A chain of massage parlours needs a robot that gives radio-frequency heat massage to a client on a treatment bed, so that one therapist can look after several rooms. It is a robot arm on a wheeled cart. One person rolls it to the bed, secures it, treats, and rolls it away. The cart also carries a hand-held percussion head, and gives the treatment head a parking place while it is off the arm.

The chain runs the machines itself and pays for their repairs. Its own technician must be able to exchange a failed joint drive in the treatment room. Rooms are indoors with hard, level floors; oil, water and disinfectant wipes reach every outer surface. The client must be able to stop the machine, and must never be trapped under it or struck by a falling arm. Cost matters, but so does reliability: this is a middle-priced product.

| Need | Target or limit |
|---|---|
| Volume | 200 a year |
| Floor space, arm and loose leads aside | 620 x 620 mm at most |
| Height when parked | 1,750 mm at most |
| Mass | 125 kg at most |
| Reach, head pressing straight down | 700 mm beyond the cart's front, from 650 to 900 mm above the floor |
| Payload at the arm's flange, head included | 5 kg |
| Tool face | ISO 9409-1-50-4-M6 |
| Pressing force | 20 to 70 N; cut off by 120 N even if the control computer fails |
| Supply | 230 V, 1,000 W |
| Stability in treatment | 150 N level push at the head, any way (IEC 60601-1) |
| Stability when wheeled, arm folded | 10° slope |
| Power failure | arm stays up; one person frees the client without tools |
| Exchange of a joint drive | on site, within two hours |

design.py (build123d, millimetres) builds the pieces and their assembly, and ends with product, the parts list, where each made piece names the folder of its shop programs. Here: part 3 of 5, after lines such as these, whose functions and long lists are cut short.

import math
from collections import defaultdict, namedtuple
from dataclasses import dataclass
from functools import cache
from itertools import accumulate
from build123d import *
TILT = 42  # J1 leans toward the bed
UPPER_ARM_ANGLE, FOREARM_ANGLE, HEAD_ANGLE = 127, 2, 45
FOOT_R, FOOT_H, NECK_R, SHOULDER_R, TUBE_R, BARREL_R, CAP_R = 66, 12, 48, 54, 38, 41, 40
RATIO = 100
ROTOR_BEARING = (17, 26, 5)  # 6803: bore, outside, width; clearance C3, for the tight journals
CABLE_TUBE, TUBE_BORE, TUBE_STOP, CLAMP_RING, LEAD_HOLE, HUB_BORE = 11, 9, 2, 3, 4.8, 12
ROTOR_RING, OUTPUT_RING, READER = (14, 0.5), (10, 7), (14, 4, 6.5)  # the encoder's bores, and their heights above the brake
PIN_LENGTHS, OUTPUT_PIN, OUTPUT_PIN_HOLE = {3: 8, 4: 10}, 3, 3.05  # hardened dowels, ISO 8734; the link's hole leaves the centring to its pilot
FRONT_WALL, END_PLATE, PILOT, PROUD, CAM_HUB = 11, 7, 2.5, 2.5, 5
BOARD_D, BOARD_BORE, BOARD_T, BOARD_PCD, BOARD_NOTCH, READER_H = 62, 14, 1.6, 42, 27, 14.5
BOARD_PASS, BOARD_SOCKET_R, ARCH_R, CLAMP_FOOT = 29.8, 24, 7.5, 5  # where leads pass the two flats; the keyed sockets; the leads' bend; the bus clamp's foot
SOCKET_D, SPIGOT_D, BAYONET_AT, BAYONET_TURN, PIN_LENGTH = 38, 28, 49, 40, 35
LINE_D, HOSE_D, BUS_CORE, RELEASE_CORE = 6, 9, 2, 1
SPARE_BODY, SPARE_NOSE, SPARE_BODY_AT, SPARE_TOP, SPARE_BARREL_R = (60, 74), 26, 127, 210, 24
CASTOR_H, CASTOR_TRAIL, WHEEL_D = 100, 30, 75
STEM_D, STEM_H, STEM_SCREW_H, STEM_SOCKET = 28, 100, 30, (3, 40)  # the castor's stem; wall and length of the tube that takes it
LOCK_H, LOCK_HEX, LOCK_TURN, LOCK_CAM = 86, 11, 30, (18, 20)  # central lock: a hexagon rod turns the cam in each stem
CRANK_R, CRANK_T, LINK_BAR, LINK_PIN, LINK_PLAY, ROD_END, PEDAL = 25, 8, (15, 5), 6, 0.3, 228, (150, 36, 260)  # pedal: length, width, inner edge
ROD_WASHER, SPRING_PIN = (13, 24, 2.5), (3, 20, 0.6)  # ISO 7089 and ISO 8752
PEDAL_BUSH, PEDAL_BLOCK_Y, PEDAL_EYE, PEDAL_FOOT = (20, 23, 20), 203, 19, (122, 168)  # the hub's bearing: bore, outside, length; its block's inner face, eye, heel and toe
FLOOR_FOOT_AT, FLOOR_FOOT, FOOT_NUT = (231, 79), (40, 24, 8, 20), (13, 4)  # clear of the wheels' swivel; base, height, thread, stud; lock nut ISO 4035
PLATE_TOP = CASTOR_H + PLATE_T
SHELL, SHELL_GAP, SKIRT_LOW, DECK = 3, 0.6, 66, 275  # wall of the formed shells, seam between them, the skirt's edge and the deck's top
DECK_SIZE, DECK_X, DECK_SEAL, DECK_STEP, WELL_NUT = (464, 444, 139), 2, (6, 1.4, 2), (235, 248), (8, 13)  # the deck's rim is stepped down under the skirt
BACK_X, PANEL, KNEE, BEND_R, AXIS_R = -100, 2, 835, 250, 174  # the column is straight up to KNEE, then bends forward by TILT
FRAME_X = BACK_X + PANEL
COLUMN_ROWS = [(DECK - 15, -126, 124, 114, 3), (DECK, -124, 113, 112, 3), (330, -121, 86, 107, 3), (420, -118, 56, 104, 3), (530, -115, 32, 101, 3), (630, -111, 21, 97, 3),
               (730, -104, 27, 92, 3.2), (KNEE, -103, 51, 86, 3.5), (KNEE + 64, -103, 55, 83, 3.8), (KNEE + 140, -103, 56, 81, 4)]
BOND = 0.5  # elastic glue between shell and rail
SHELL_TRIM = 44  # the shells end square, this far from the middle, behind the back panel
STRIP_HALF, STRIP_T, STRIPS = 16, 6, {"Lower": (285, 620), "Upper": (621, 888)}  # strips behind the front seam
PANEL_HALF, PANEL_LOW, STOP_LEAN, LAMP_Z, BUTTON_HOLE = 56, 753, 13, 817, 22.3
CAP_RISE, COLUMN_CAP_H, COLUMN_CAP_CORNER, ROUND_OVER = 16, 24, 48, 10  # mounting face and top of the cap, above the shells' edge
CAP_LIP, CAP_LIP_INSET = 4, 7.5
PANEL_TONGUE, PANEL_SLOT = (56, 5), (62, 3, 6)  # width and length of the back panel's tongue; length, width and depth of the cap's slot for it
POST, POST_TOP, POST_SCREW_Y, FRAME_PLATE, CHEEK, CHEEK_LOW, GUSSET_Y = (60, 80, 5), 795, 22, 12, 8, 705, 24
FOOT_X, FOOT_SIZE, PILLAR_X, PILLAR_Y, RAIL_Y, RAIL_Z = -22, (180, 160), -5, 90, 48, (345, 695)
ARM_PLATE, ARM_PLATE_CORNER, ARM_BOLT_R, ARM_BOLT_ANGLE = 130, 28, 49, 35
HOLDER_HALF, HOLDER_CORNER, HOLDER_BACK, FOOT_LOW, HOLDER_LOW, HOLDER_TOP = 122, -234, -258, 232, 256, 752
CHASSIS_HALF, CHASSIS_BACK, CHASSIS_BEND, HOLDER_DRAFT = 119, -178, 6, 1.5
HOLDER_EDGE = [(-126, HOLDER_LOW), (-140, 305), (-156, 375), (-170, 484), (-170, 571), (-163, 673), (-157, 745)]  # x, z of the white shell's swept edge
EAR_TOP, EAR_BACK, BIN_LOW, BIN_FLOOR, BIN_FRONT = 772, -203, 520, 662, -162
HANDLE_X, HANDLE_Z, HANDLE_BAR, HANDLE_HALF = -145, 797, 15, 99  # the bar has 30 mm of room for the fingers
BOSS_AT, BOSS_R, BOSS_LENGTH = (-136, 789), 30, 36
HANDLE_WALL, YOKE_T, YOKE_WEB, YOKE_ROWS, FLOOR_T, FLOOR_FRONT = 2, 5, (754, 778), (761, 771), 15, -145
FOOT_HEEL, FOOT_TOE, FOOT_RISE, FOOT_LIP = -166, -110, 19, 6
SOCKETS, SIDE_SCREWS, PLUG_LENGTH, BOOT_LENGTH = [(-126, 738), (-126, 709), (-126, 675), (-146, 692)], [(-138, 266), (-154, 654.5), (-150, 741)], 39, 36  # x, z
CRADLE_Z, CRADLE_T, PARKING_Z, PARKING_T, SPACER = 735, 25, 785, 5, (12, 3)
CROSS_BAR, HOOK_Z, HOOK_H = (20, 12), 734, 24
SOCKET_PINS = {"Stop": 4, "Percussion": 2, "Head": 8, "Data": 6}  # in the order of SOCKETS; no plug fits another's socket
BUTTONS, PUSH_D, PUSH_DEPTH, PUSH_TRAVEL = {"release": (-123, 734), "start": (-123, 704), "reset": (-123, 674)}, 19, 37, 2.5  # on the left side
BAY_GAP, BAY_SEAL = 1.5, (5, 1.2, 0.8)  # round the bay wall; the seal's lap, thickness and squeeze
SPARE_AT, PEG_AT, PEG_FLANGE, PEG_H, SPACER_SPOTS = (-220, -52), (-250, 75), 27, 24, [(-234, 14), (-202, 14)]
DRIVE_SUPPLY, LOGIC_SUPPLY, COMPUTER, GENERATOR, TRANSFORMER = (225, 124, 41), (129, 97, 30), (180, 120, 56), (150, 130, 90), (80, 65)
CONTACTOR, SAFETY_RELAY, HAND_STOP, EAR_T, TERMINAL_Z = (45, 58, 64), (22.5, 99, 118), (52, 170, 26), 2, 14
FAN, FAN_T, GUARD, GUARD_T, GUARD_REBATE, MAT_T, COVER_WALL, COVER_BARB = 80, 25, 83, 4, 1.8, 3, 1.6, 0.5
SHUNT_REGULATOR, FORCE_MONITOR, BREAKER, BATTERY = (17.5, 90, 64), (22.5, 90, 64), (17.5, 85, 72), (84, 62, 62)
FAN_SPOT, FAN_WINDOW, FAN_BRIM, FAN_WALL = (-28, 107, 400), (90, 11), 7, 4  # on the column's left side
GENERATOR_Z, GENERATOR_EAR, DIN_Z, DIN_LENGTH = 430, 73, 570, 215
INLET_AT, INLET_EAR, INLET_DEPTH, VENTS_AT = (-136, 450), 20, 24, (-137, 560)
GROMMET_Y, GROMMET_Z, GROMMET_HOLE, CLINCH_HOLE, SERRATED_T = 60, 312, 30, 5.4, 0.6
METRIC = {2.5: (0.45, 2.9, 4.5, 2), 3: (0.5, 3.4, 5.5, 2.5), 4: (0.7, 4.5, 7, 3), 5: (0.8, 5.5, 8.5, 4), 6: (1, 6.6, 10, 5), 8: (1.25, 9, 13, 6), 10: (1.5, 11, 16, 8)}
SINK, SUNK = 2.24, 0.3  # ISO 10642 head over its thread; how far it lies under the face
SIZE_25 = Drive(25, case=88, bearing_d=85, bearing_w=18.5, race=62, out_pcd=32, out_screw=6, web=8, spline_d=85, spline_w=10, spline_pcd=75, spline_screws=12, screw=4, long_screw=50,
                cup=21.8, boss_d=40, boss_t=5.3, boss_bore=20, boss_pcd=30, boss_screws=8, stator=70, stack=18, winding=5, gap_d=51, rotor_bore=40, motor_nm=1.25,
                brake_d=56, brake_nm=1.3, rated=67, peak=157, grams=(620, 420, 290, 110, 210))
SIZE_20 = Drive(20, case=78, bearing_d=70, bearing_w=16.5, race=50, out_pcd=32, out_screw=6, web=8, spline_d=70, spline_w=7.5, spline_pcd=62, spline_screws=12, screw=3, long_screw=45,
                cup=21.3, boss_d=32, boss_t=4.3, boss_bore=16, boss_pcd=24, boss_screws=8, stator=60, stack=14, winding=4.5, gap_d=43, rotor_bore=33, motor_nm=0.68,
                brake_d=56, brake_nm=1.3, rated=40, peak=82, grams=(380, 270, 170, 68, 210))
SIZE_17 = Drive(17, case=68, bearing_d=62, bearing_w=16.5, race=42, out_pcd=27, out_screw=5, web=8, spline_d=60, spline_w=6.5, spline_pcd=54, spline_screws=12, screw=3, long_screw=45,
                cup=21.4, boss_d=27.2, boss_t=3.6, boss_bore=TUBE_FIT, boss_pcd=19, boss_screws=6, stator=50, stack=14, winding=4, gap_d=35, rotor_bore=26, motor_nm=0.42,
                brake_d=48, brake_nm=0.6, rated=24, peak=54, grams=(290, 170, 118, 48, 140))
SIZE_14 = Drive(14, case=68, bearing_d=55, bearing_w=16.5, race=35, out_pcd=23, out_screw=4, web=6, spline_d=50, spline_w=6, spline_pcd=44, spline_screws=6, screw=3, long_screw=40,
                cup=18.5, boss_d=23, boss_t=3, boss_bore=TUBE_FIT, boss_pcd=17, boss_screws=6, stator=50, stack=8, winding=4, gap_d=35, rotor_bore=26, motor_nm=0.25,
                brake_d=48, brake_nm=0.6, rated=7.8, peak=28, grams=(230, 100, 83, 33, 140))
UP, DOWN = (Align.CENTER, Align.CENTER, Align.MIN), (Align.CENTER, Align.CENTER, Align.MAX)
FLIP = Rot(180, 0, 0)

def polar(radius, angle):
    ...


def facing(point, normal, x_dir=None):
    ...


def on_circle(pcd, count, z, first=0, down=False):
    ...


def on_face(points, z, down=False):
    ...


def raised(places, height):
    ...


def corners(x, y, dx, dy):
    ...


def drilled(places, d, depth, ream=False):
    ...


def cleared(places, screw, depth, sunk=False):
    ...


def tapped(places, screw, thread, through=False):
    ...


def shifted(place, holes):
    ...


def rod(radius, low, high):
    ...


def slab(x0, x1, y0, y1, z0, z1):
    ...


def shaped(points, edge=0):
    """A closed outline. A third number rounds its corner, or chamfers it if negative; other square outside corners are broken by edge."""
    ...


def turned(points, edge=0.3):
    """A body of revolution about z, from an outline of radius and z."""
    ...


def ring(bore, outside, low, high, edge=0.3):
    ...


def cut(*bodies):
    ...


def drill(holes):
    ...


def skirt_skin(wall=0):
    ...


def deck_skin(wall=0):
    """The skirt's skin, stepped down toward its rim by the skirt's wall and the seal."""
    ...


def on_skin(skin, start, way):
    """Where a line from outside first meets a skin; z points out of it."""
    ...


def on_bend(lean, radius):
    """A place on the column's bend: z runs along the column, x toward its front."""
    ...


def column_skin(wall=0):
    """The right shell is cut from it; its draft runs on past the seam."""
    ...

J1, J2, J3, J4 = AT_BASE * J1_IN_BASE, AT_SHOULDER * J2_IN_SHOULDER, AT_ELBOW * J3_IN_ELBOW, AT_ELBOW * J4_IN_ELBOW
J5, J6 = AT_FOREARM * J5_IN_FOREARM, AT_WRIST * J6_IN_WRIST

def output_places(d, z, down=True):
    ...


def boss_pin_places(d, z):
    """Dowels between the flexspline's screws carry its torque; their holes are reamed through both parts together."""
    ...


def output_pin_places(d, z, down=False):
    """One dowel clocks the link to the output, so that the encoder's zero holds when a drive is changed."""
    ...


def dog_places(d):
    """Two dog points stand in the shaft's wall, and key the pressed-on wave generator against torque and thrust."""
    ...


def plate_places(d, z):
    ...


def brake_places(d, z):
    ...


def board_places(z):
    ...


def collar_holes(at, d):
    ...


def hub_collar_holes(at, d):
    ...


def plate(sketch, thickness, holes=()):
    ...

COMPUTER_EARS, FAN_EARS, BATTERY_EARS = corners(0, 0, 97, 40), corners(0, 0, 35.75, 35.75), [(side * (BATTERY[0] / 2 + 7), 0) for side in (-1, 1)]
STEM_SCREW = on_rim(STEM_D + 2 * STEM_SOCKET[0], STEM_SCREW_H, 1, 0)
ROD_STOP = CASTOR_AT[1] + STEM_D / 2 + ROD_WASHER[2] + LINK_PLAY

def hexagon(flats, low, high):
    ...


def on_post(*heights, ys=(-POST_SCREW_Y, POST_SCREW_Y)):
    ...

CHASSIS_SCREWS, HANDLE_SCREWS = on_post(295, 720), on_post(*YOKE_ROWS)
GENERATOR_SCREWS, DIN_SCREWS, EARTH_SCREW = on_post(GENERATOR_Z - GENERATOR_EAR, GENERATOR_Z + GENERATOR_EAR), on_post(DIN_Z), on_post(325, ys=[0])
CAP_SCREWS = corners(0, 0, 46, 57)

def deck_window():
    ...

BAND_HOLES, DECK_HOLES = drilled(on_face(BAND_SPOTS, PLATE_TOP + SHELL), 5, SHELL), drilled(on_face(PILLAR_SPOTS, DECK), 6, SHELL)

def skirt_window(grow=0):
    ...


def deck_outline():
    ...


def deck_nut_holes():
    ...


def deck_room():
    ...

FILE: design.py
def make_deck():
    """Sweeps up from the skirt's shoulder to the column, and stands on the pillars."""
    window, outline, room, holes = Pos(0, 0, DECK - SHELL) * deck_window(), deck_outline(), deck_room(), DECK_HOLES + deck_nut_holes()
    with BuildPart() as deck:
        add(deck_skin())
        cut(slab(-300, 300, -300, 300, DECK, 2 * DECK))
        fillet(deck.faces().sort_by(Axis.Z)[-1].edges(), SHELL + 1)
        cut(room, slab(-300, 300, -300, 300, 0, PLATE_TOP))
        extrude(outline, 2 * DECK, mode=Mode.INTERSECT)
        extrude(window, SHELL, mode=Mode.SUBTRACT)
        drill(holes)
    return deck.part


def make_deck_seal():
    """Foam tape on the deck's rim, drawn free: the skirt presses it down"""
    width, gap, free = DECK_SEAL
    tape = skirt_window(1 + width) - skirt_window(1)
    with BuildPart() as seal:
        extrude(Pos(0, 0, PLATE_TOP) * tape, DECK)
        add(skirt_skin(SHELL + gap - free), mode=Mode.INTERSECT)
        cut(deck_skin())
    return seal.part


def make_well_nut():
    hole, length = WELL_NUT
    return turned([(2, -length), (hole / 2, -length, -0.5), (hole / 2, -DECK_SEAL[1]), (5.5, -DECK_SEAL[1]), (5.5, 0), (2.1, 0), (2.1, -7), (2, -7)], 0)


def column_outline():
    """The trim line of the column's shells, seen from the side."""
    r, back = BEND_R - PANEL - SHELL_GAP / 2, FRAME_X + SHELL_GAP / 2
    top, front = on_bend(TILT, r).position, on_bend(TILT, 0).position
    with BuildSketch() as outline:
        with BuildLine():
            RadiusArc((back, KNEE), (top.X, top.Z), r)
            Polyline((top.X, top.Z), (front.X, KNEE), (front.X, DECK), (back, DECK), (back, KNEE))
        make_face()
    return outline.sketch


@cache
def make_right_shell():
    outline = Plane.XZ.offset(SHELL_GAP / 2) * column_outline()
    with BuildPart() as shell:
        add(column_skin())
        extrude(outline, HOLDER_HALF, mode=Mode.INTERSECT)
        cut(column_skin(SHELL), slab(BACK_X, 0, -SHELL_TRIM, 0, DECK, 2 * KNEE))
    return shell.part


@cache
def strip_screws(name):
    """Through the left shell's front edge, near each end of a strip"""
    low, high = STRIPS[name]
    right = [Plane(on_skin(column_skin(), (200, -STRIP_HALF / 2, z), (-1, 0, 0))) for z in (low + 40, high - 40)]
    return [facing((at.origin.X, -at.origin.Y, at.origin.Z), (at.z_dir.X, -at.z_dir.Y, at.z_dir.Z)) for at in right]


def left_shell_holes():
    return drilled([at for name in STRIPS for at in strip_screws(name)], 3.6, SHELL + 1)


AT_FILTER = facing(FAN_SPOT, (0, 1, 0), (1, 0, 0))


def fan_window(grow=0):
    """A prism from the filter's seat into the column"""
    side, corner = FAN_WINDOW
    with BuildPart() as prism:
        with BuildSketch(Plane(AT_FILTER)):
            RectangleRounded(side + 2 * grow, side + 2 * grow, corner + grow)
        extrude(amount=-FAN_WALL - FAN_T)
    return prism.part


def make_left_shell():
    blank, holes, window = mirror(make_right_shell(), Plane.XZ), left_shell_holes(), fan_window()
    with BuildPart() as shell:
        add(blank)
        cut(window)
        drill(holes)
    return shell.part


def make_fan_frame():
    """Its brim is bonded behind the left shell's window. The fan lies in its pocket, and the filter on its flat face outside"""
    face, back = (mirror(column_skin(wall), Plane.XZ) for wall in (SHELL + 0.1, SHELL + STRIP_T))
    brim, collar = fan_window(FAN_BRIM) & face, fan_window(-0.5)
    with BuildPart() as frame:
        add([brim, collar])
        cut(back)
        with BuildSketch(Plane(AT_FILTER).offset(-FAN_WALL)):
            RectangleRounded(FAN + 1.5, FAN + 1.5, 4.5)
        extrude(amount=-FAN_T, mode=Mode.SUBTRACT)
        cut(AT_FILTER * rod(FAN / 2 - 2, -FAN_WALL, 0))
        drill(shifted(AT_FILTER, cleared(on_face(FAN_EARS, 0), 4, FAN_WALL)))
    return frame.part


def make_seam_strip(name):
    """Bonded behind the right shell's front edge; the left shell laps it and is screwed to it"""
    holes = drilled(raised(strip_screws(name), -SHELL - 0.1), 4, STRIP_T + 1)
    with BuildPart() as strip:
        add(slab(0, 200, -STRIP_HALF, 0, *STRIPS[name]))
        add(column_skin(SHELL + 0.1), mode=Mode.INTERSECT)
        cut(column_skin(SHELL + STRIP_T))
        mirror(about=Plane.XZ)
        drill(holes)
    return strip.part

RAIL_SCREWS = on_post(RAIL_Z[0] + 12, sum(RAIL_Z) / 2, RAIL_Z[1] - 12, ys=[-RAIL_Y])


@cache
def make_right_rail():
    """Bonded inside the shell's back edge; the holder's chassis is screwed to it"""
    with BuildPart() as rail:
        add(slab(FRAME_X, FRAME_X + 10, -HOLDER_HALF, -POST[1] / 2 - 1.5, *RAIL_Z))
        cut(Pos(0, 8, 0) * column_skin(SHELL + BOND))
        add(column_skin(SHELL + BOND), mode=Mode.INTERSECT)
        add([at * slab(-6, HOLDER_HALF, -7, 7, -10, 0) & column_skin(SHELL + 0.1) for at in RAIL_SCREWS])  # the bosses also set the glue line
        drill(drilled(RAIL_SCREWS, 5, 8))
    return rail.part


def make_left_rail():
    return mirror(make_right_rail(), Plane.XZ)


AT_STOP, AT_LAMP = on_bend(STOP_LEAN, BEND_R) * Rot(0, -90, 0) * Rot(0, 0, 90), facing((BACK_X, 0, LAMP_Z), (-1, 0, 0))


def make_back_panel():
    """The handle's yoke clamps its foot, and its tongue hooks into the column's cap."""
    width, length = PANEL_TONGUE
    with BuildPart() as panel:
        with BuildSketch(Plane(on_bend(0, BEND_R - PANEL / 2))) as section:
            Rectangle(PANEL, 2 * PANEL_HALF)
        extrude(amount=PANEL_LOW - KNEE)
        revolve(section.sketch, Axis(on_bend(0, 0).position, (0, 1, 0)), TILT)
        with BuildSketch(Plane(on_bend(TILT, BEND_R - PANEL / 2))):
            Rectangle(PANEL, width)
        extrude(amount=length)
        drill(drilled([AT_STOP, AT_LAMP], BUTTON_HOLE, 2 * PANEL) + cleared(raised(HANDLE_SCREWS, PANEL), 5, PANEL))
    return panel.part


CAP_HOLES = drilled(on_face(CAP_SCREWS, CAP_RISE, True), 4, 5)


def column_cap_outline(wall=0):
    half = COLUMN_ROWS[-1][3] - wall
    return Pos(2, 0) * RectangleRounded(2 * half - 3, 2 * half, COLUMN_CAP_CORNER - wall)


def column_cap_pocket():
    return RectangleRounded(ARM_PLATE + 1, ARM_PLATE + 1, ARM_PLATE_CORNER)


def column_cap_slot():
    length, width, _ = PANEL_SLOT
    return Pos(AXIS_R - BEND_R + width / 2, 0) * SlotOverall(length, width, rotation=90)


def make_column_cap():
    """Closes the column round the arm's foot; its lip locates the shells' top edges, and its slot holds the back panel's."""
    slot = column_cap_slot()
    rim, lip, pocket = Pos(0, 0, SHELL_GAP / 2) * column_cap_outline(), Pos(0, 0, -CAP_LIP) * column_cap_outline(CAP_LIP_INSET), Pos(0, 0, CAP_RISE) * column_cap_pocket()
    with BuildPart() as cap:
        extrude(rim, COLUMN_CAP_H - SHELL_GAP / 2)
        fillet(cap.edges().group_by(Axis.Z)[-1], ROUND_OVER)
        extrude(lip, 2 * CAP_LIP)
        extrude(pocket, -CAP_RISE - CAP_LIP, mode=Mode.SUBTRACT)
        extrude(slot, PANEL_SLOT[2], mode=Mode.SUBTRACT)
        cut(rod(FOOT_R + 0.5, -CAP_LIP, COLUMN_CAP_H))
        drill(CAP_HOLES)
    return cap.part


# ======== Holder
def on_side(x, z, side=-1):
    return facing((x, side * CHASSIS_HALF, z), (0, side, 0), (-side, 0, 0))


SOCKET_PLACES, AT_INLET = [on_side(x, z) for x, z in SOCKETS], on_side(*INLET_AT, 1)
BUTTON_PLACES = {name: on_side(x, z, 1) for name, (x, z) in BUTTONS.items()}
SHELL_SCREWS, FLOOR_SCREWS, BAR_SCREWS = ([on_side(x, z, side) for side in (-1, 1)] for x, z in SIDE_SCREWS)
GROMMETS = raised(on_post(GROMMET_Z, ys=(-GROMMET_Y, GROMMET_Y)), PANEL)
WEB_HALF, SIDE_FRONT = CHASSIS_HALF - PANEL - CHASSIS_BEND, BACK_X - CHASSIS_BEND


def chassis_web():
    """In y and z; arched over the deck"""
    with BuildSketch() as web:
        add(shaped([(-WEB_HALF, HOLDER_TOP), (-WEB_HALF, HOLDER_LOW), (-95, DECK + 4, 10), (95, DECK + 4, 10), (WEB_HALF, HOLDER_LOW), (WEB_HALF, HOLDER_TOP)]))
        for places, d in ((CHASSIS_SCREWS + GENERATOR_SCREWS + DIN_SCREWS + EARTH_SCREW, METRIC[5][1]), (RAIL_SCREWS, 5), (GROMMETS, GROMMET_HOLE)):
            with Locations([(side * at.position.Y, at.position.Z) for at in places for side in (-1, 1)]):
                Circle(d / 2, mode=Mode.SUBTRACT)
    return web.sketch


def chassis_side(side):
    """In x and z: head sockets on the right; buttons, inlet and vents on the left"""
    with BuildSketch() as cheek:
        add(shaped([(SIDE_FRONT, HOLDER_LOW), (SIDE_FRONT, HOLDER_TOP), (CHASSIS_BACK, HOLDER_TOP, 3), (CHASSIS_BACK, HOLDER_LOW, 3)]))
        for spot, d in zip(SIDE_SCREWS, (CLINCH_HOLE, METRIC[4][1], METRIC[4][1])):
            with Locations(spot):
                Circle(d / 2, mode=Mode.SUBTRACT)
        if side < 0:
            with Locations(SOCKETS):
                Circle(8.1, mode=Mode.SUBTRACT)  # GX16
        else:
            with Locations(INLET_AT):
                RectangleRounded(27.5, 47.5, 1.5, mode=Mode.SUBTRACT)  # IEC 60320 C14 with switch
                with GridLocations(2 * INLET_EAR, 0, 2, 1):
                    Circle(METRIC[3][1] / 2, mode=Mode.SUBTRACT)
            with Locations(VENTS_AT), GridLocations(0, 9, 1, 14):
                SlotOverall(40, 4, mode=Mode.SUBTRACT)
            with Locations(list(BUTTONS.values())):
                Circle(PUSH_D / 2 + 0.1, mode=Mode.SUBTRACT)
    return cheek.sketch


def make_holder_chassis():
    web, sides = chassis_web(), {side: chassis_side(side) for side in (-1, 1)}
    with BuildPart() as chassis:
        extrude(Plane.YZ.offset(BACK_X) * web, PANEL)
        for side, sketch in sides.items():
            extrude(Plane.XZ.offset(-side * CHASSIS_HALF) * sketch, side * PANEL)
            with BuildSketch(Plane((SIDE_FRONT, side * WEB_HALF, HOLDER_LOW))):
                Circle(CHASSIS_BEND + PANEL)
                Circle(CHASSIS_BEND, mode=Mode.SUBTRACT)
                Rectangle(20, 20, align=(Align.MIN, Align.MIN if side > 0 else Align.MAX), mode=Mode.INTERSECT)
            extrude(amount=HOLDER_TOP - HOLDER_LOW)
    return chassis.part


def holder_body(wall, low, high, front=BACK_X):
    """The holder's D section, less a wall, from its back to front."""
    half, flare = HOLDER_HALF - 1, -HOLDER_CORNER * math.tan(math.radians(HOLDER_DRAFT))
    outline = shaped([(0, -half - flare), (0, half + flare), (HOLDER_CORNER, half, 62), (HOLDER_BACK, 42, 120), (HOLDER_BACK, -42, 120), (HOLDER_CORNER, -half, 62)])
    with BuildPart() as body:
        with BuildSketch(Plane.XY.offset(low)):
            add(outline)
            if wall:
                offset(amount=-wall)
        extrude(amount=high - low)
        split(bisect_by=Plane.YZ.offset(front), keep=Keep.BOTTOM)
    return body.part


def holder_outline():
    """The white shell from the side: a swept edge that rises into an ear."""
    with BuildSketch() as outline:
        with BuildLine():
            edge = Spline(*HOLDER_EDGE)
            ear = TangentArc(edge @ 1, (EAR_BACK + 22, EAR_TOP), tangent=edge % 1)
            Polyline(ear @ 1, (EAR_BACK, EAR_TOP), (EAR_BACK, BIN_LOW), (HOLDER_BACK - 1, BIN_LOW), (HOLDER_BACK - 1, HOLDER_LOW), edge @ 0)
        make_face()
    return outline.sketch


SHELL_SEATS = raised(SHELL_SCREWS, 4.6)
SHELL_HOLES = drilled(SHELL_SEATS, 5, 2 * SHELL)


def make_holder_shell():
    outline, outer, inner = Plane.XZ * holder_outline(), holder_body(0, HOLDER_LOW, EAR_TOP), holder_body(SHELL, HOLDER_LOW, EAR_TOP)
    with BuildPart() as shell:
        add(outer)
        cut(inner)
        extrude(outline, 2 * HOLDER_HALF, both=True, mode=Mode.INTERSECT)
        drill(SHELL_HOLES)
    return shell.part


def make_shell_spacer():
    return ring(4.3, 10, 0, 1.4, 0)


def make_holder_panel():
    """The fixed panel between the seams of the holder's back; it comes off with the shell."""
    return holder_body(0, BIN_LOW + SHELL_GAP, BIN_FLOOR, EAR_BACK - SHELL_GAP) - holder_body(SHELL, BIN_LOW, BIN_FLOOR)


INSIDE_HALF, FLOOR_LOW = CHASSIS_HALF - PANEL, BIN_FLOOR - FLOOR_T
AT_CROSS_BAR = BAR_SCREWS[0] * Pos(0, 0, -CHASSIS_HALF)
CRADLE_SCREWS, WALL_SCREWS = [facing((BIN_FRONT, y, AT_CROSS_BAR.position.Z), (1, 0, 0)) for y in (-62, 4)], [(BIN_FRONT + 10, y) for y in (-70, 70)]
FLOOR_HOLES = drilled(raised(FLOOR_SCREWS, -PANEL), 5, 9) + cleared(on_face(WALL_SCREWS, BIN_FLOOR), 4, FLOOR_T)


def bay_floor_blank():
    return holder_body(SHELL + 0.1, FLOOR_LOW, BIN_FLOOR, CHASSIS_BACK - 4) + slab(CHASSIS_BACK - 4, FLOOR_FRONT, -INSIDE_HALF, INSIDE_HALF, FLOOR_LOW, BIN_FLOOR)


def make_bay_floor():
    """Floor of the open bay for spare heads; shell and panel are bonded to its edge. It drains at two notches behind the chassis' sides, clear of all terminals."""
    with BuildPart() as floor:
        add(bay_floor_blank())
        drill(FLOOR_HOLES)
    return floor.part


def make_bay_wall():
    """The bay's front wall, folded over into the holder's lid."""
    x, low, top, end = BIN_FRONT, BIN_FLOOR, HOLDER_TOP, BACK_X - BAY_GAP
    with BuildPart() as wall:
        with BuildSketch(Plane.XZ):
            add(shaped([(FLOOR_FRONT, low), (FLOOR_FRONT, low + PANEL), (x + PANEL, low + PANEL, PANEL), (x + PANEL, top - PANEL, PANEL), (end, top - PANEL), (end, top), (x, top, 2 * PANEL), (x, low, 2 * PANEL)]))
        extrude(amount=INSIDE_HALF - BAY_GAP, both=True)
        fillet(wall.edges().filter_by(Axis.Z).group_by(Axis.X)[-1], CHASSIS_BEND - BAY_GAP)
        drill(cleared(raised(CRADLE_SCREWS, PANEL), 5, PANEL) + cleared(on_face(WALL_SCREWS, low + PANEL), 4, PANEL))
    return wall.part


def make_bay_seal():
    """An angle strip bonded round the edge of wall and lid; it presses on the chassis and keeps spilt liquid off the electrics"""
    lap, thickness, squeeze = BAY_SEAL
    x, top, end, half = BIN_FRONT - thickness, HOLDER_TOP + thickness, BACK_X + squeeze, INSIDE_HALF - BAY_GAP - lap
    wall = make_bay_wall()
    with BuildPart() as seal:
        with BuildSketch(Plane.XZ):
            add(shaped([(BIN_FRONT + PANEL, BIN_FLOOR), (BIN_FRONT + PANEL, HOLDER_TOP - PANEL, PANEL), (end, HOLDER_TOP - PANEL), (end, top), (x, top, 2 * PANEL + thickness), (x, BIN_FLOOR)]))
        extrude(amount=INSIDE_HALF + squeeze, both=True)
        fillet(seal.edges().filter_by(Axis.Z).group_by(Axis.X)[-1], CHASSIS_BEND + squeeze)
        cut(wall, slab(x, BACK_X - BAY_GAP - lap, -half, half, BIN_FLOOR, top))
    return seal.part


CRADLE_SEATS = raised(CRADLE_SCREWS, PANEL + CROSS_BAR[0])
CROSS_BAR_HOLES = shifted(AT_CROSS_BAR.inverse(), cleared(CRADLE_SEATS, 5, CROSS_BAR[0]) + tapped(raised(BAR_SCREWS, -PANEL), 4, 8))


def make_cross_bar():
    """Leads the cradle's load into the chassis' sides"""
    with BuildPart() as bar:
        Box(*CROSS_BAR, 2 * INSIDE_HALF)
        drill(CROSS_BAR_HOLES)
    return bar.part


def make_ear_hook():
    """Bonded inside each of the shell's ears; slides over the chassis' back edge and keeps the ear from being bent out"""
    heel, throat, toe, lip = CHASSIS_BACK - 12, CHASSIS_BACK - 1, CHASSIS_BACK + 8, INSIDE_HALF - 0.6
    ear = [(x, HOLDER_HALF - 1 - SHELL - 0.1 + (x - HOLDER_CORNER) * math.tan(math.radians(HOLDER_DRAFT))) for x in (throat, heel)]
    with BuildPart() as hook:
        extrude(shaped([(heel, lip - 4, 2), (toe, lip - 4), (toe, lip, -1.5), (throat, lip), *ear]), HOOK_H / 2, both=True)
    return hook.part


FOOT_SLOPE = Pos(FOOT_HEEL, 0, FOOT_LOW) * Rot(0, -FOOT_RISE, 0)


def holder_foot_notch():
    return Pos(FOOT_HEEL + 48, 0) * RectangleRounded(100, 2 * (HOLDER_HALF - 12), 30)


def make_holder_foot():
    """The grey rim under the holder; its two horns rise clear of the skirt."""
    notch = Pos(0, 0, FOOT_LOW) * holder_foot_notch()
    with BuildPart() as foot:
        add(holder_body(0, FOOT_LOW, HOLDER_LOW - SHELL_GAP / 2, FOOT_TOE))
        fillet(foot.edges().group_by(Axis.Z)[0].sort_by(Axis.X)[:-1], ROUND_OVER)
        add(holder_body(SHELL + 0.1, HOLDER_LOW - SHELL_GAP, HOLDER_LOW + FOOT_LIP, CHASSIS_BACK - 4))
        extrude(notch, HOLDER_LOW - FOOT_LOW, mode=Mode.SUBTRACT)
        split(bisect_by=Plane(FOOT_SLOPE))
    return foot.part


# The handle: a tube welded between the cheeks of a yoke, whose web clamps the back panel to the post. A round boss covers each cheek.
AT_HANDLE, YOKE_BEND = Pos(HANDLE_X, 0, HANDLE_Z) * Rot(90, 0, 0), BACK_X - 2 * YOKE_T
BOSS_PLACES = [facing((BOSS_AT[0], side * (HANDLE_HALF + YOKE_T), BOSS_AT[1]), (0, side, 0), (0, 0, -1)) for side in (-1, 1)]
BOSS_INSERTS = on_face([polar(19, angle) for angle in (-30, 30)], 0, down=True)
BOSS_HOLES = drilled(BOSS_INSERTS, 5, 9)


def make_handle_bar():
    return ring(2 * (HANDLE_BAR - HANDLE_WALL), 2 * HANDLE_BAR, -HANDLE_HALF, HANDLE_HALF, 0)


def yoke_cheek():
    """In x and z"""
    (low, high), r = YOKE_WEB, HANDLE_BAR + 3
    with BuildSketch() as cheek:
        add(shaped([(YOKE_BEND, low), (YOKE_BEND, high), (YOKE_BEND - YOKE_T, high, 3), (HANDLE_X + r - 4, HANDLE_Z + r, r - 2), (HANDLE_X - r, HANDLE_Z + r, r), (HANDLE_X - r, high - 4, r),
                    (BOSS_AT[0] + 6, low, r)]))
        with Locations([(spot.position.X, spot.position.Z) for spot in (BOSS_PLACES[0] * at for at in BOSS_INSERTS)]):
            Circle(2.5, mode=Mode.SUBTRACT)
        with Locations((HANDLE_X, HANDLE_Z)):
            Circle(3, mode=Mode.SUBTRACT)  # vents the tube for welding
    return cheek.sketch


def make_handle_yoke():
    (low, high), cheek, flat = YOKE_WEB, yoke_cheek(), HANDLE_HALF - YOKE_T
    with BuildPart() as yoke:
        add(slab(BACK_X - YOKE_T, BACK_X, -flat, flat, low, high))
        for side in (-1, 1):
            extrude(Plane.XZ.offset(-side * HANDLE_HALF) * cheek, YOKE_T, dir=(0, side, 0))
            with BuildSketch(Plane((YOKE_BEND, side * flat, low))):
                Circle(2 * YOKE_T)
                Circle(YOKE_T, mode=Mode.SUBTRACT)
                Rectangle(20, 20, align=(Align.MIN, Align.MIN if side > 0 else Align.MAX), mode=Mode.INTERSECT)
            extrude(amount=high - low)
        drill(cleared(raised(HANDLE_SCREWS, PANEL + YOKE_T), 5, YOKE_T))
    return yoke.part


def make_handle_boss():
    with BuildPart() as boss:
        add(turned([(0, 0), (BOSS_R, 0, 3), (BOSS_R, BOSS_LENGTH, 7), (0, BOSS_LENGTH)]))
        drill(BOSS_HOLES)
    return boss.part


CRADLE_HOLES = tapped(on_face(SPACER_SPOTS, CRADLE_T), 5, 16) + shifted(Pos(0, 0, -CRADLE_Z), tapped(CRADLE_SCREWS, 5, 15))


def cradle_sketch():
    back, right = SPARE_AT[0] - 32, SPARE_AT[1] - 35
    with BuildSketch() as outline:
        add(shaped([(BIN_FRONT, right, 3), (BIN_FRONT, 24, 3), (back, 24, 16), (back, right, 16)]))
        with Locations(SPARE_AT):
            Circle(SPARE_BARREL_R + 0.5, mode=Mode.SUBTRACT)
    return outline.sketch


def make_cradle():
    return plate(cradle_sketch(), CRADLE_T, CRADLE_HOLES)


def make_spacer():
    d, wall = SPACER
    return ring(d - 2 * wall, d, 0, PARKING_Z - CRADLE_Z - CRADLE_T, 0)


def parking_plate_sketch():
    with BuildSketch() as outline:
        with Locations((SPARE_AT[0], -30)):
            RectangleRounded(SPARE_BODY[0] + 1, 132, 16)
        SlotCenterPoint((Vector(PEG_AT) + Vector(SPACER_SPOTS[0])) / 2, PEG_AT, 30)
        with Locations(PEG_AT):
            Circle(PEG_FLANGE + 4)
            Circle(METRIC[4][1] / 2, mode=Mode.SUBTRACT)
        with Locations(SPACER_SPOTS):
            Circle(METRIC[5][1] / 2, mode=Mode.SUBTRACT)
        with Locations(SPARE_AT):
            Circle(SPARE_BARREL_R + 0.5, mode=Mode.SUBTRACT)
    return outline.sketch


def make_parking_plate():
    return plate(parking_plate_sketch(), PARKING_T)


PEG_FLOOR, PEG_SLOT = 9, (6, 9.5)  # width and depth of the slot for the bayonet pin
PEG_HOLES = tapped([FLIP], 4, PEG_FLOOR, through=True)


def make_parking_cup():
    """Takes the spigot of the head while that is off the arm."""
    bore = SPIGOT_D / 2 + 0.2
    with BuildPart() as cup:
        add(turned([(0, 0), (PEG_FLANGE, 0), (PEG_FLANGE, 6, 1.5), (bore + 3.3, 6, 2), (bore + 3.3, PEG_H), (bore, PEG_H), (bore, PEG_FLOOR), (0, PEG_FLOOR)]))
        with Locations((0, 0, PEG_H)):
            Box(PEG_SLOT[0], 2 * PEG_FLANGE, PEG_SLOT[1], align=DOWN, mode=Mode.SUBTRACT)
        drill(PEG_HOLES)
    return cup.part


STEM_HOLES = tapped(raised(STEM_SCREW, -STEM_SOCKET[0]), 6, 10)


def make_castor_head():
    """Stem of a central-locking castor. The cam's lobe pushes a pin down through it, which locks swivel and wheel; a sprung detent holds the cam at each end"""
    r, across = STEM_D / 2 - 0.12, Pos(0, 0, LOCK_H) * Rot(-90, 0, 0)
    with BuildPart() as stem:
        add(turned([(0, -9.9), (8.5, -9.9), (8.5, -7.9), (6, -7.9), (6, -5), (22, -5), (22, 0, 2.5), (r, 0), (r, STEM_H, -1), (0, STEM_H)], 0))
        cut(across * rod(LOCK_CAM[0] / 2, -STEM_D, STEM_D), *[across * Rot(0, 0, k * LOCK_TURN / 2) * slab(-2, 2, 0, 13.5, -3.1, 3.1) for k in (-1, 0, 1)])
        drill(STEM_HOLES)
    return stem.part


def make_castor_cam():
    half = LOCK_CAM[1] / 2
    with BuildPart() as cam:
        add([rod(LOCK_CAM[0] / 2 - 0.05, -half, half), slab(-2, 2, 0, 13, -3, 3)])
        cut(hexagon(LOCK_HEX + 0.1, -half, half))
    return cam.part


PEDAL_HUB, PEDAL_FLOOR = ROD_STOP - ROD_WASHER[2], ROD_END + 8


def make_lock_pedal():
    """A see-saw on the left side; its hub reaches in through skirt and bearing, up to the castor's stem"""
    length, width, edge = PEDAL
    with BuildPart() as pedal:
        add(ring(METRIC[6][1], PEDAL_BUSH[0] - 0.1, PEDAL_HUB, edge + width))
        with BuildSketch(Plane.XY.offset(edge)):
            SlotOverall(length, 12)
        extrude(amount=width)
        cut(hexagon(LOCK_HEX + 0.1, PEDAL_HUB, ROD_END), rod(5.5, PEDAL_FLOOR, edge + width))
    return pedal.part


def make_levelling_foot():
    """Its rubber pad stands on z = 0; the ball joint over the base is drawn fixed"""
    base, height, d, stud = FLOOR_FOOT
    with BuildPart() as foot:
        add(turned([(0, 0), (base / 2 - 1, 0), (base / 2 - 1, 3), (base / 2, 3), (base / 2, 6.6, 1.5), (10, 12.5), (8.5, 15), (d / 2, 15), (d / 2, height + stud, -0.7), (0, height + stud)], 0))
        with BuildSketch(Plane.XY.offset(height)):
            RegularPolygon(5, 6, major_radius=False)
        extrude(amount=-5)
    return foot.part


CASTOR_AXLE = Pos(CASTOR_TRAIL, 0, WHEEL_D / 2 - CASTOR_H) * Rot(90, 0, 0)


def make_castor_fork():
    r, top, sheet, half = WHEEL_D / 2, -5.2, 2.5, 14.5
    with BuildPart() as fork:
        with BuildSketch(Plane.XY.offset(top)):
            Circle(22)
            Rectangle(31, 2 * (half + sheet))
            Circle(6.1, mode=Mode.SUBTRACT)
        extrude(amount=-sheet)
        with BuildSketch(Plane.XZ.offset(half), Plane.XZ.offset(-half - sheet)):
            add(shaped([(-15.5, top), (15.5, top), (CASTOR_TRAIL + 16, r - CASTOR_H - 10, 8), (CASTOR_TRAIL - 5, r - CASTOR_H - 10, 8)]))
        extrude(amount=sheet)
        with BuildSketch(Plane.XZ):  # case of the swivel lock and the brake shoe
            add(shaped([(10, top - sheet), (22, top - sheet), (CASTOR_TRAIL + 6, WHEEL_D - CASTOR_H + 1), (10, WHEEL_D - CASTOR_H + 1)]))
        extrude(amount=half, both=True)
        add(CASTOR_AXLE * turned([(0, -20), (7, -20), (7, -half), (4, -half), (4, half), (7, half), (7, 20), (0, 20)], 0))
    return fork.part


def make_castor_wheel():
    half = [(4.1, 14.3, 0), (9, 14.3, 0), (9, 6, 0), (28, 6, 0), (28, 12.5, 0), (WHEEL_D / 2, 12.5, 5)]
    return turned(half + [(r, -z, bend) for r, z, bend in half[::-1]], 0)


def make_supply(size, holes):
    """Enclosed switching supply; its terminal strip lies in the step at the -x end."""
    length, width, height = size
    with BuildPart() as supply:
        Box(*size, align=UP)
        cut(slab(-length / 2, 14 - length / 2, 2 - width / 2, width / 2 - 2, TERMINAL_Z + 4, height))
        with Locations((10, 0, height)), GridLocations(length / 12, 0, 8, 1):
            Box(4, width - 30, 2, mode=Mode.SUBTRACT)
        drill(holes)
    return supply.part


def make_computer():
    with BuildPart() as computer:
        Box(*COMPUTER, align=UP)
        Box(COMPUTER[0] + 30, 100, EAR_T, align=UP)
        with Locations((0, 0, COMPUTER[2])), GridLocations(0, 9, 1, 12):
            Box(COMPUTER[0], 6, 20, mode=Mode.SUBTRACT)
        drill(cleared(on_face(COMPUTER_EARS, EAR_T), 4, EAR_T))
    return computer.part


def make_transformer():
    r, height = TRANSFORMER
    return turned([(4.5, 0), (r, 0, 16), (r, height, 16), (30, height, 4), (26, height - 10), (4.5, height - 10)], 0)


def make_fan():
    with BuildPart() as fan:
        with BuildSketch():
            RectangleRounded(FAN, FAN, 4)
            Circle(FAN / 2 - 2, mode=Mode.SUBTRACT)
            Circle(16)
        extrude(amount=FAN_T)
        with Locations((0, 0, FAN_T / 2)), PolarLocations(26, 7):
            Box(24, 20, 1.2, rotation=(50, 0, 0))
        drill(cleared(on_face(FAN_EARS, FAN_T), 4, FAN_T))
    return fan.part


def make_fan_guard():
    """Stays screwed to the fan, and keeps fingers out while the mat is washed."""
    with BuildPart() as guard:
        for side, low in ((FAN, 0), (GUARD, GUARD_REBATE)):
            with BuildSketch(Plane.XY.offset(low)):
                RectangleRounded(side, side, 5)
            extrude(amount=GUARD_T - low)
        with BuildSketch():
            with GridLocations(8, 0, 9, 1):
                Rectangle(6.5, FAN)
            Circle(FAN / 2 - 2, mode=Mode.INTERSECT)
            Rectangle(FAN, 2, mode=Mode.SUBTRACT)
        extrude(amount=GUARD_T, mode=Mode.SUBTRACT)
        drill(cleared(on_face(FAN_EARS, GUARD_T), 4, GUARD_T, sunk=True))
    return guard.part


def make_filter_mat():
    return plate(RectangleRounded(GUARD, GUARD, 5), MAT_T)


def make_filter_cover():
    """Two barbs with slopes both ways catch behind the guard's rim: it is pushed on and pulled off by hand."""
    inside, top = GUARD + 0.4, GUARD_T + MAT_T
    with BuildPart() as cover:
        with BuildSketch(Plane.XY.offset(0.2)):
            RectangleRounded(inside + 2 * COVER_WALL, inside + 2 * COVER_WALL, 5 + COVER_WALL)
        extrude(amount=top + COVER_WALL - 0.2)
        with BuildSketch():
            RectangleRounded(inside, inside, 5)
        extrude(amount=top, mode=Mode.SUBTRACT)
        with BuildSketch(Plane.XY.offset(top)), GridLocations(19, 19, 4, 4):
            RectangleRounded(17, 17, 1)
        extrude(amount=COVER_WALL, mode=Mode.SUBTRACT)
        with BuildSketch(Plane.XZ):
            add(shaped([(inside / 2, 0.2), (inside / 2, GUARD_REBATE + 0.2), (GUARD / 2 - COVER_BARB, GUARD_REBATE - COVER_BARB)]))
            mirror(about=Plane.YZ)
        extrude(amount=8, both=True)
    return cover.part


def make_battery():
    with BuildPart() as battery:
        Box(*BATTERY, align=UP)
        Box(BATTERY[0] + 26, 30, EAR_T, align=UP)
        drill(cleared(on_face(BATTERY_EARS, EAR_T), 4, EAR_T))
    return battery.part


def make_generator():
    with BuildPart() as generator:
        Box(*GENERATOR, align=UP)
        Box(70, 2 * GENERATOR_EAR + 16, EAR_T, align=UP)
        with Locations((0, 0, GENERATOR[2])), GridLocations(10, 0, 13, 1):
            Box(6, GENERATOR[1], 24, mode=Mode.SUBTRACT)
        drill(cleared(on_face(corners(0, 0, POST_SCREW_Y, GENERATOR_EAR), EAR_T), 5, EAR_T))
    return generator.part


def make_din_rail():
    """EN 60715, 35 x 7.5"""
    half = [(13.5, 0), (13.5, 6.5), (17.5, 6.5), (17.5, 7.5), (12.5, 7.5), (12.5, 1)]
    with BuildPart() as rail:
        extrude(Plane.YZ * shaped(half + [(-y, z) for y, z in half[::-1]]), DIN_LENGTH / 2, both=True)
        drill(cleared(on_face([(-POST_SCREW_Y, 0), (POST_SCREW_Y, 0)], 1), 5, 1))
    return rail.part


def make_rail_unit(size):
    width, height, depth = size
    with BuildPart() as unit:
        add([slab(-width / 2, width / 2, -height / 2, height / 2, 3, 0.75 * depth), slab(-width / 2, width / 2, -22, 22, 3, depth)])
        cut(slab(-width, width, -17, 17, 0, 7.5), slab(-width, width, -17.55, 17.55, 6.45, 7.5))
    return unit.part


def make_stop_body():
    return turned([(0, -13), (11, -13), (11, 0), (14.75, 0), (14.75, 11, 1.2), (9.15, 11), (9.15, 5.2), (0, 5.2)], 0)


def make_stop_head():
    return turned([(0, 10.2), (9, 10.2), (9, 20), (15, 20, 1.5), (15, 39, 9.5), (0, 39)], 0)


def make_stop_contacts():
    with BuildPart() as contacts:
        add([slab(-14.75, 14.75, -14.75, 14.75, -19, -13), slab(-10, -0.2, -19, 19, -47, -19), slab(0.2, 10, -19, 19, -47, -19)])
    return contacts.part


def make_lamp():
    return turned([(0, -42), (10, -42), (10, -27.3), (11, -27.3), (11, 0), (14.5, 0), (14.5, 12, 5), (0, 12)], 0)


def make_ring_nut(height):
    with BuildPart() as nut:
        add(ring(22, 29, -height, 0, 0))
        with PolarLocations(14.5, 12):
            Cylinder(1.4, height, align=DOWN, mode=Mode.SUBTRACT)
    return nut.part


def make_push_body():
    r, well = PUSH_D / 2, -0.6 - PUSH_TRAVEL
    with BuildPart() as body:
        add(turned([(0, 7 - PUSH_DEPTH), (r - 1, 7 - PUSH_DEPTH), (r - 1, -16), (r, -16), (r, 0), (11, 0), (11, 2, -0.8), (7.35, 2), (7.35, well), (0, well)], 0))
        with Locations((0, 0, -PUSH_DEPTH)), GridLocations(4.75, 0, 3, 1):
            Box(0.5, 2.8, 7, align=UP)
    return body.part


def make_push_button():
    return turned([(0, -0.5), (7.25, -0.5), (7.25, 2.3, 0.25), (0, 2.3)], 0)


def make_push_nut():
    with BuildPart() as nut:
        with BuildSketch(Plane.XY.offset(-PANEL)):
            RegularPolygon(11, 6, major_radius=False)
            Circle(PUSH_D / 2 + 0.04, mode=Mode.SUBTRACT)
        extrude(amount=-3)
    return nut.part


def contacts(count, radius, low, high):
    return [at * rod(radius, low, high) for at in on_circle(5 + count / 2, count, 0)]


def make_socket(name):
    """For a 16 mm hole; its flange lies behind the panel. The GX16 sockets have pins; the head's has sunk sleeves that no finger reaches."""
    with BuildPart() as socket:
        add(turned([(0, -12), (5, -12), (5, -7.5), (8, -7.5), (8, -2.5), (9.5, -2.5), (9.5, 0), (8, 0), (8, 11.5), (6.6, 11.5), (6.6, 1), (0, 1)], 0))
        if name == "Head":
            cut(*contacts(SOCKET_PINS[name], 0.8, -5.5, 1))
        else:
            add(contacts(SOCKET_PINS[name], 0.75, 1, 7))
    return socket.part


def make_plug(name):
    with BuildPart() as plug:
        add(turned([(0, 0), (6.45, 0), (6.45, 10.5), (8, 10.5), (8, 3.5), (9.5, 3.5, -0.5), (9.5, 14, -0.5), (8.5, 14), (8.5, 27), (7, 31), (7, PLUG_LENGTH), (0, PLUG_LENGTH)], 0))
        if name == "Head":
            add(contacts(SOCKET_PINS[name], 0.75, -6, 0))
        else:
            cut(*contacts(SOCKET_PINS[name], 0.8, 0, 6.5))
    return plug.part


def make_socket_cap():
    return turned([(0, 10.5), (8, 10.5), (8, 3.5), (9.5, 3.5, -0.5), (9.5, 13, -0.5), (0, 13)], 0)


def make_plug_boot(grip=False):
    outside = [(13, -8, 2), (13, 9, 2), (7.5, 9)] if grip else [(9, -8), (9, 2)]
    return turned([(6.8, -8), *outside, (4.5, BOOT_LENGTH), (LINE_D / 2 + 0.1, BOOT_LENGTH), (LINE_D / 2 + 0.1, 0), (6.8, 0)], 0)


def make_line_sleeve():
    return ring(LINE_D, LINE_D + 2, -16, 16, 0)


def make_line_ferrule():
    return ring(LINE_D, LINE_D + 4, -6, 6, 0.5)


def make_inlet():
    with BuildPart() as inlet:
        with BuildSketch():
            RectangleRounded(31, 51.5, 2)
            SlotOverall(50, 12)
        extrude(amount=3)
        with BuildSketch():
            RectangleRounded(27, 47, 2)
        extrude(amount=-INLET_DEPTH)
        add(slab(-10, 10, 8, 20, 3, 6))  # rocker
        cut(slab(-12, 12, -21.5, -5.5, -14, 3))
        drill(cleared(on_face([(-INLET_EAR, 0), (INLET_EAR, 0)], 3), 3, 3, sunk=True))
    return inlet.part


def make_inlet_boot():
    """Stretched over the inlet's body and terminals; its opening is drawn free."""
    with BuildPart() as boot:
        with BuildSketch(Plane.XY.offset(-PANEL)):
            RectangleRounded(30, 50, 3.5)
            RectangleRounded(25.6, 45.6, 2, mode=Mode.SUBTRACT)
        extrude(amount=-INLET_DEPTH - 6)
    return boot.part


def make_grommet():
    r = GROMMET_HOLE / 2
    return turned([(r - 3, -PANEL - 2.2, 1), (r + 1.2, -PANEL - 2.2, -1.5), (r + 1.2, -PANEL), (r, -PANEL), (r, 0), (r + 3.5, 0), (r + 3.5, 2.2, 1.5), (r - 3, 2.2, 1)], 0)


def make_serrated_washer():
    with BuildPart() as washer:
        add(ring(5.3, 10, 0, SERRATED_T, 0))
        with PolarLocations(5, 12):
            Box(2.4, 0.4, SERRATED_T, align=UP, mode=Mode.SUBTRACT)
    return washer.part


def make_earth_tag():
    with BuildPart() as tag:
        add([ring(5.3, 10, 0, 1, 0), slab(-10, -4, -2, 2, 0, 1), slab(-20, -10, -3, 3, 0, 6)])
    return tag.part


def make_hand_stop():
    with BuildPart() as case:
        with BuildSketch():
            RectangleRounded(*HAND_STOP[:2], 18)
        extrude(amount=HAND_STOP[2])
        fillet(case.edges().group_by(Axis.Z)[-1], 6)
    return case.part


def make_hand_stop_clip():
    """Holds the switch on the bed's sheet."""
    with BuildPart() as clip:
        with BuildSketch(Plane.XZ):
            add(shaped([(-12, 0), (-6, 0), (-6, 1.5), (12, 0.5), (12, 2.5), (-12, 4, 2)]))
        extrude(amount=6, both=True)
    return clip.part


def make_hand_stop_button():
    return turned([(0, 0), (13, 0), (13, 7, 4), (0, 7)], 0)


# ======== Putting it together
PLACES, BODIES, JOINS, GROUPS, SCREWS = defaultdict(list), defaultdict(list), [], [], {}
ABOVE, BELOW, AHEAD, BEHIND, LEFT, RIGHT = (0, 0, 1), (0, 0, -1), (1, 0, 0), (-1, 0, 0), (0, 1, 0), (0, -1, 0)


def point(at, local=(0, 0, 0)):
    return [round(v, 3) + 0.0 for v in (at * Pos(local)).position]

def heading(at, local=ABOVE):
    return [round(v, 6) + 0.0 for v in (at * Pos(local)).position - at.position]


class Bench:
    """Steps of assembly in one frame. Each records its copies, the body that they move with, their joins and the way they come from."""

    def __init__(self, at=Pos(), body="cart", steps=None):
        self.at, self.body, self.steps = at, body, [] if steps is None else steps

    def moved(self, at, body=None):
        return Bench(at, body or self.body, self.steps)

    def aside(self):
        return Bench(self.at, self.body)

    def copy(self, name, place=Pos(), body=None, **joins):
        PLACES[name].append(self.at * place)
        label = f"{name}-{len(PLACES[name])}"
        BODIES[body or self.body].append(label)
        JOINS.extend([label, other, kind] for kind, others in joins.items() for other in ([others] if isinstance(others, str) else others))
        return label

    def bring(self, labels, way, travel, **words):
        self.steps.append({"put": labels, "from": heading(self.at, way), "travel": round(travel), **words})
        return labels

    def put(self, name, place=Pos(), way=ABOVE, travel=130, body=None, **joins):
        return self.bring([self.copy(name, place, body, **joins)], way, travel)[0]

    def each(self, name, places, travel=40, body=None, **joins):
        """Copies that each come in along their own z."""
        ways = defaultdict(list)
        for at in places:
            ways[tuple(heading(at))].append(self.copy(name, at, body, **joins))
        return [label for way, labels in ways.items() for label in self.bring(labels, way, travel)]

    def screws(self, d, length, places, standard="ISO4762", body=None, reach=20):
        name = f"{SCREW_NAMES[standard]} M{d:g}x{length}"
        SCREWS[name] = standard, d, length
        return self.each(name, raised(places, -SUNK * (standard == "ISO10642")), length + reach, body)

    def fit(self, name, group, way=ABOVE, travel=150, **words):
        GROUPS.append({"group": name, "steps": group.steps})
        self.bring(["@" + name], way, travel, **words)


SCREW_NAMES = {"ISO4762": "Cap screw", "ISO10642": "Countersunk screw", "ISO7380": "Button screw"}
# An axis: its drive and frame, the link that houses the drive, the link on its output, and its range from the pose as drawn.
ArmAxis = namedtuple("ArmAxis", "name drive at housing output range")
J2_POSE, J3_POSE = UPPER_ARM_ANGLE - 90 + TILT, FOREARM_ANGLE - UPPER_ARM_ANGLE
AXES = [ArmAxis("J1", SIZE_25, J1, "cart", "shoulder", [-175, 175]), ArmAxis("J2", SIZE_25, J2, "shoulder", "upper arm", [-135 - J2_POSE, 135 - J2_POSE]),
        ArmAxis("J3", SIZE_20, J3, "elbow", "upper arm", [-150 - J3_POSE, 150 - J3_POSE]), ArmAxis("J4", SIZE_17, J4, "elbow", "forearm", [-175, 175]),
        ArmAxis("J5", SIZE_14, J5, "forearm", "wrist", [-135 - 90, 135 - 90]), ArmAxis("J6", SIZE_14, J6, "wrist", "flange", [-175, 175])]
JOINTS, COUPLES, DRIVES, LOOPS = [], [], [], []


def add_hinge(body, on, at, way=ABOVE, **words):
    JOINTS.append({"name": body, "type": "hinge", "on": on, "moves": body, "at": point(at), "axis": heading(at, way), **words})


def add_slide(body, at, way, travel):
    JOINTS.append({"name": body, "type": "slide", "on": "cart", "moves": body, "at": point(at), "axis": heading(at, way), "range": [0, travel]})


def dowel_name(d):
    return f"Dowel {d}x{PIN_LENGTHS[d]}"


def build_motor(bench, d, spin):
    size, motor, brake, width = d.size, f"{d.stator:g}x{d.stack:g}", f"{d.brake_d:g}", ROTOR_BEARING[2]
    housing = bench.put(f"Motor housing {size}")
    bench.put("Shaft seal", Pos(0, 0, d.wall + 1), BELOW, press=housing)
    stator = bench.put(f"Stator {motor}", glue=housing)
    spindle = bench.aside()
    shaft = spindle.put(f"Rotor shaft {size}", body=spin)
    rotor = spindle.put(f"Rotor {motor}", body=spin, glue=shaft)
    for z, way in ((d.stop - width, BELOW), (d.plate, ABOVE)):
        spindle.bring([spindle.copy("Rotor bearing inner ring", Pos(0, 0, z), spin, press=shaft), spindle.copy("Rotor bearing outer ring", Pos(0, 0, z))], way, 70)
    bench.fit(spin, spindle)
    bench.put("Bearing shim", Pos(0, 0, d.plate + width))
    end_plate = bench.put(f"End plate {d.stator:g}", Pos(0, 0, d.plate))
    bench.put("Lead bush", Pos(d.lead_r, 0, d.back), travel=40, press=end_plate)
    bench.screws(3, 12, plate_places(d, d.back))
    cam = bench.put(f"Wave generator {size}", way=BELOW, body=spin, press=shaft)  # the shaft is backed at its far end
    bench.each("Dog screw M3x5", dog_places(d), 45, spin)
    bench.bring([bench.copy(f"Brake {brake}", Pos(0, 0, d.back)), bench.copy(f"Brake disc {brake}", Pos(0, 0, d.back), spin)], ABOVE, 40)
    bench.screws(2.5, 16, brake_places(d, d.reader - 3))
    bench.put("Rotor encoder ring", Pos(0, 0, d.reader + ROTOR_RING[1]), body=spin, glue=shaft)
    return stator, rotor, cam


def build_drive(joint):
    """The cartridge of one axis, built and run in on the bench."""
    d, out, spin = joint.drive, joint.output, f"{joint.name} rotor"
    bench = Bench(joint.at, joint.housing)
    _, inner = bench.bring([bench.copy(f"Output bearing outer ring {d.size}"), bench.copy(f"Output bearing inner ring {d.size}", body=out)], ABOVE, 40)
    bench.each(dowel_name(d.screw), boss_pin_places(d, d.bearing_w - d.pin_depth), body=out, press=inner)
    bench.each(dowel_name(OUTPUT_PIN), output_pin_places(d, PIN_LENGTHS[OUTPUT_PIN] / 2, down=True), body=out, press=inner)
    tube = bench.put(f"Cable tube {d.size}", body=out, press=inner)
    cup = bench.put(f"Flexspline {d.size}", body=out)
    bench.put(f"Clamp ring {d.size}", Pos(0, 0, d.bearing_w + d.boss_t), body=out)
    bench.screws(d.screw, 4 * d.screw, on_circle(d.boss_pcd, d.boss_screws, d.bearing_w + d.boss_t + CLAMP_RING), body=out)
    bench.put("V-ring", Pos(0, 0, d.seat - CAM_HUB), body=out, press=tube)
    bench.put(f"Gear housing {d.size}")  # with liquid gasket on its faces and the circular spline's
    bench.put(f"Circular spline {d.size}")  # clocked from the output, to 0.02 of run-out
    motor = bench.aside()
    stator, rotor, cam = build_motor(motor, d, spin)
    bench.fit(f"{joint.name} motor", motor)
    # the long screws are tightened crosswise while the rotor turns slowly, so that the mesh centres itself; the motor's current must show two equal waves a turn
    bench.screws(d.screw, d.long_screw, on_circle(d.spline_pcd, d.spline_screws, PROUD + d.screw + 0.5, down=True))
    reader = bench.aside()
    reader.put("Tube bush", Pos(0, 0, d.reader), BELOW, press=reader.put("Encoder reader", Pos(0, 0, d.reader)))
    bench.fit(f"{joint.name} reader", reader)
    bench.put("Output encoder ring", Pos(0, 0, d.reader + OUTPUT_RING[1]), body=out, glue=tube)
    bench.put("Tube liner", Pos(0, 0, d.board), body=out, press=tube)
    bench.put("Driver board", Pos(0, 0, d.board))
    bench.put("Bus clamp", Pos(0, 0, d.board + BOARD_T))
    bench.screws(2.5, 20, board_places(d.board + BOARD_T)[::2])
    bench.screws(2.5, 25, board_places(d.board + BOARD_T + CLAMP_FOOT)[1:2])
    sense = -1 if joint.name == "J3" else 1  # the elbow's drive rides in the link that it moves
    on, moves = (joint.housing, out)[::sense]
    JOINTS.extend([{"name": joint.name, "type": "hinge", "on": on, "moves": moves, "at": point(joint.at, (0, 0, d.bearing_w / 2)), "axis": heading(joint.at, BELOW), "range": joint.range},
                   {"name": spin, "type": "hinge", "on": joint.housing, "moves": spin, "at": point(joint.at, (0, 0, d.stack_at)), "axis": heading(joint.at, (0, 0, -sense))}])
    COUPLES.append({"follows": spin, "drive": joint.name, "ratio": -RATIO, "between": [cam, cup], "unit": True})
    DRIVES.append({"joint": joint.name, "by": [stator, rotor], "rated": d.rated, "peak": d.peak, "speed": 180, "brake": True})  # speed without load; J1 and J2 make 150 at rated torque
    return bench


def fit_drive(main, joint):
    d, bench = joint.drive, main.moved(joint.at, joint.housing)
    bench.fit(f"{joint.name} drive", build_drive(joint), BELOW)
    bench.screws(d.screw, 8, [hole.at for hole in collar_holes(Pos(), d)], "ISO10642")


def wrap_ring(bench, name, link):
    bench.steps.append({"put": [bench.copy(name, clamp=link)], "in_place": "opened"})


def fit_link(main, joint, housing, name, at):
    """A link that sits on its drive's output hub."""
    d, bench = joint.drive, main.moved(joint.at, joint.output)
    hub = bench.put(f"Output hub {d.size}", way=BELOW, travel=20)
    bench.each(f"Bus bush {d.web}", [Pos(0, 0, -d.web) * FLIP], press=hub)
    bench.screws(d.out_screw, 2 * d.web, output_places(d, -d.web))
    link = bench.put(name, joint.at.inverse() * at, BELOW, d.hub + 18)
    bench.screws(*d.hub_screw, [hole.at for hole in hub_collar_holes(Pos(), d)], "ISO10642")
    wrap_ring(main.moved(joint.at, joint.housing), f"Cover ring {d.case:g}", housing)
    return link


def fit_clips(bench, places):
    bench.each("Line clip", places, 15)
    bench.screws(3, 8, raised(places, 3), "ISO7380")
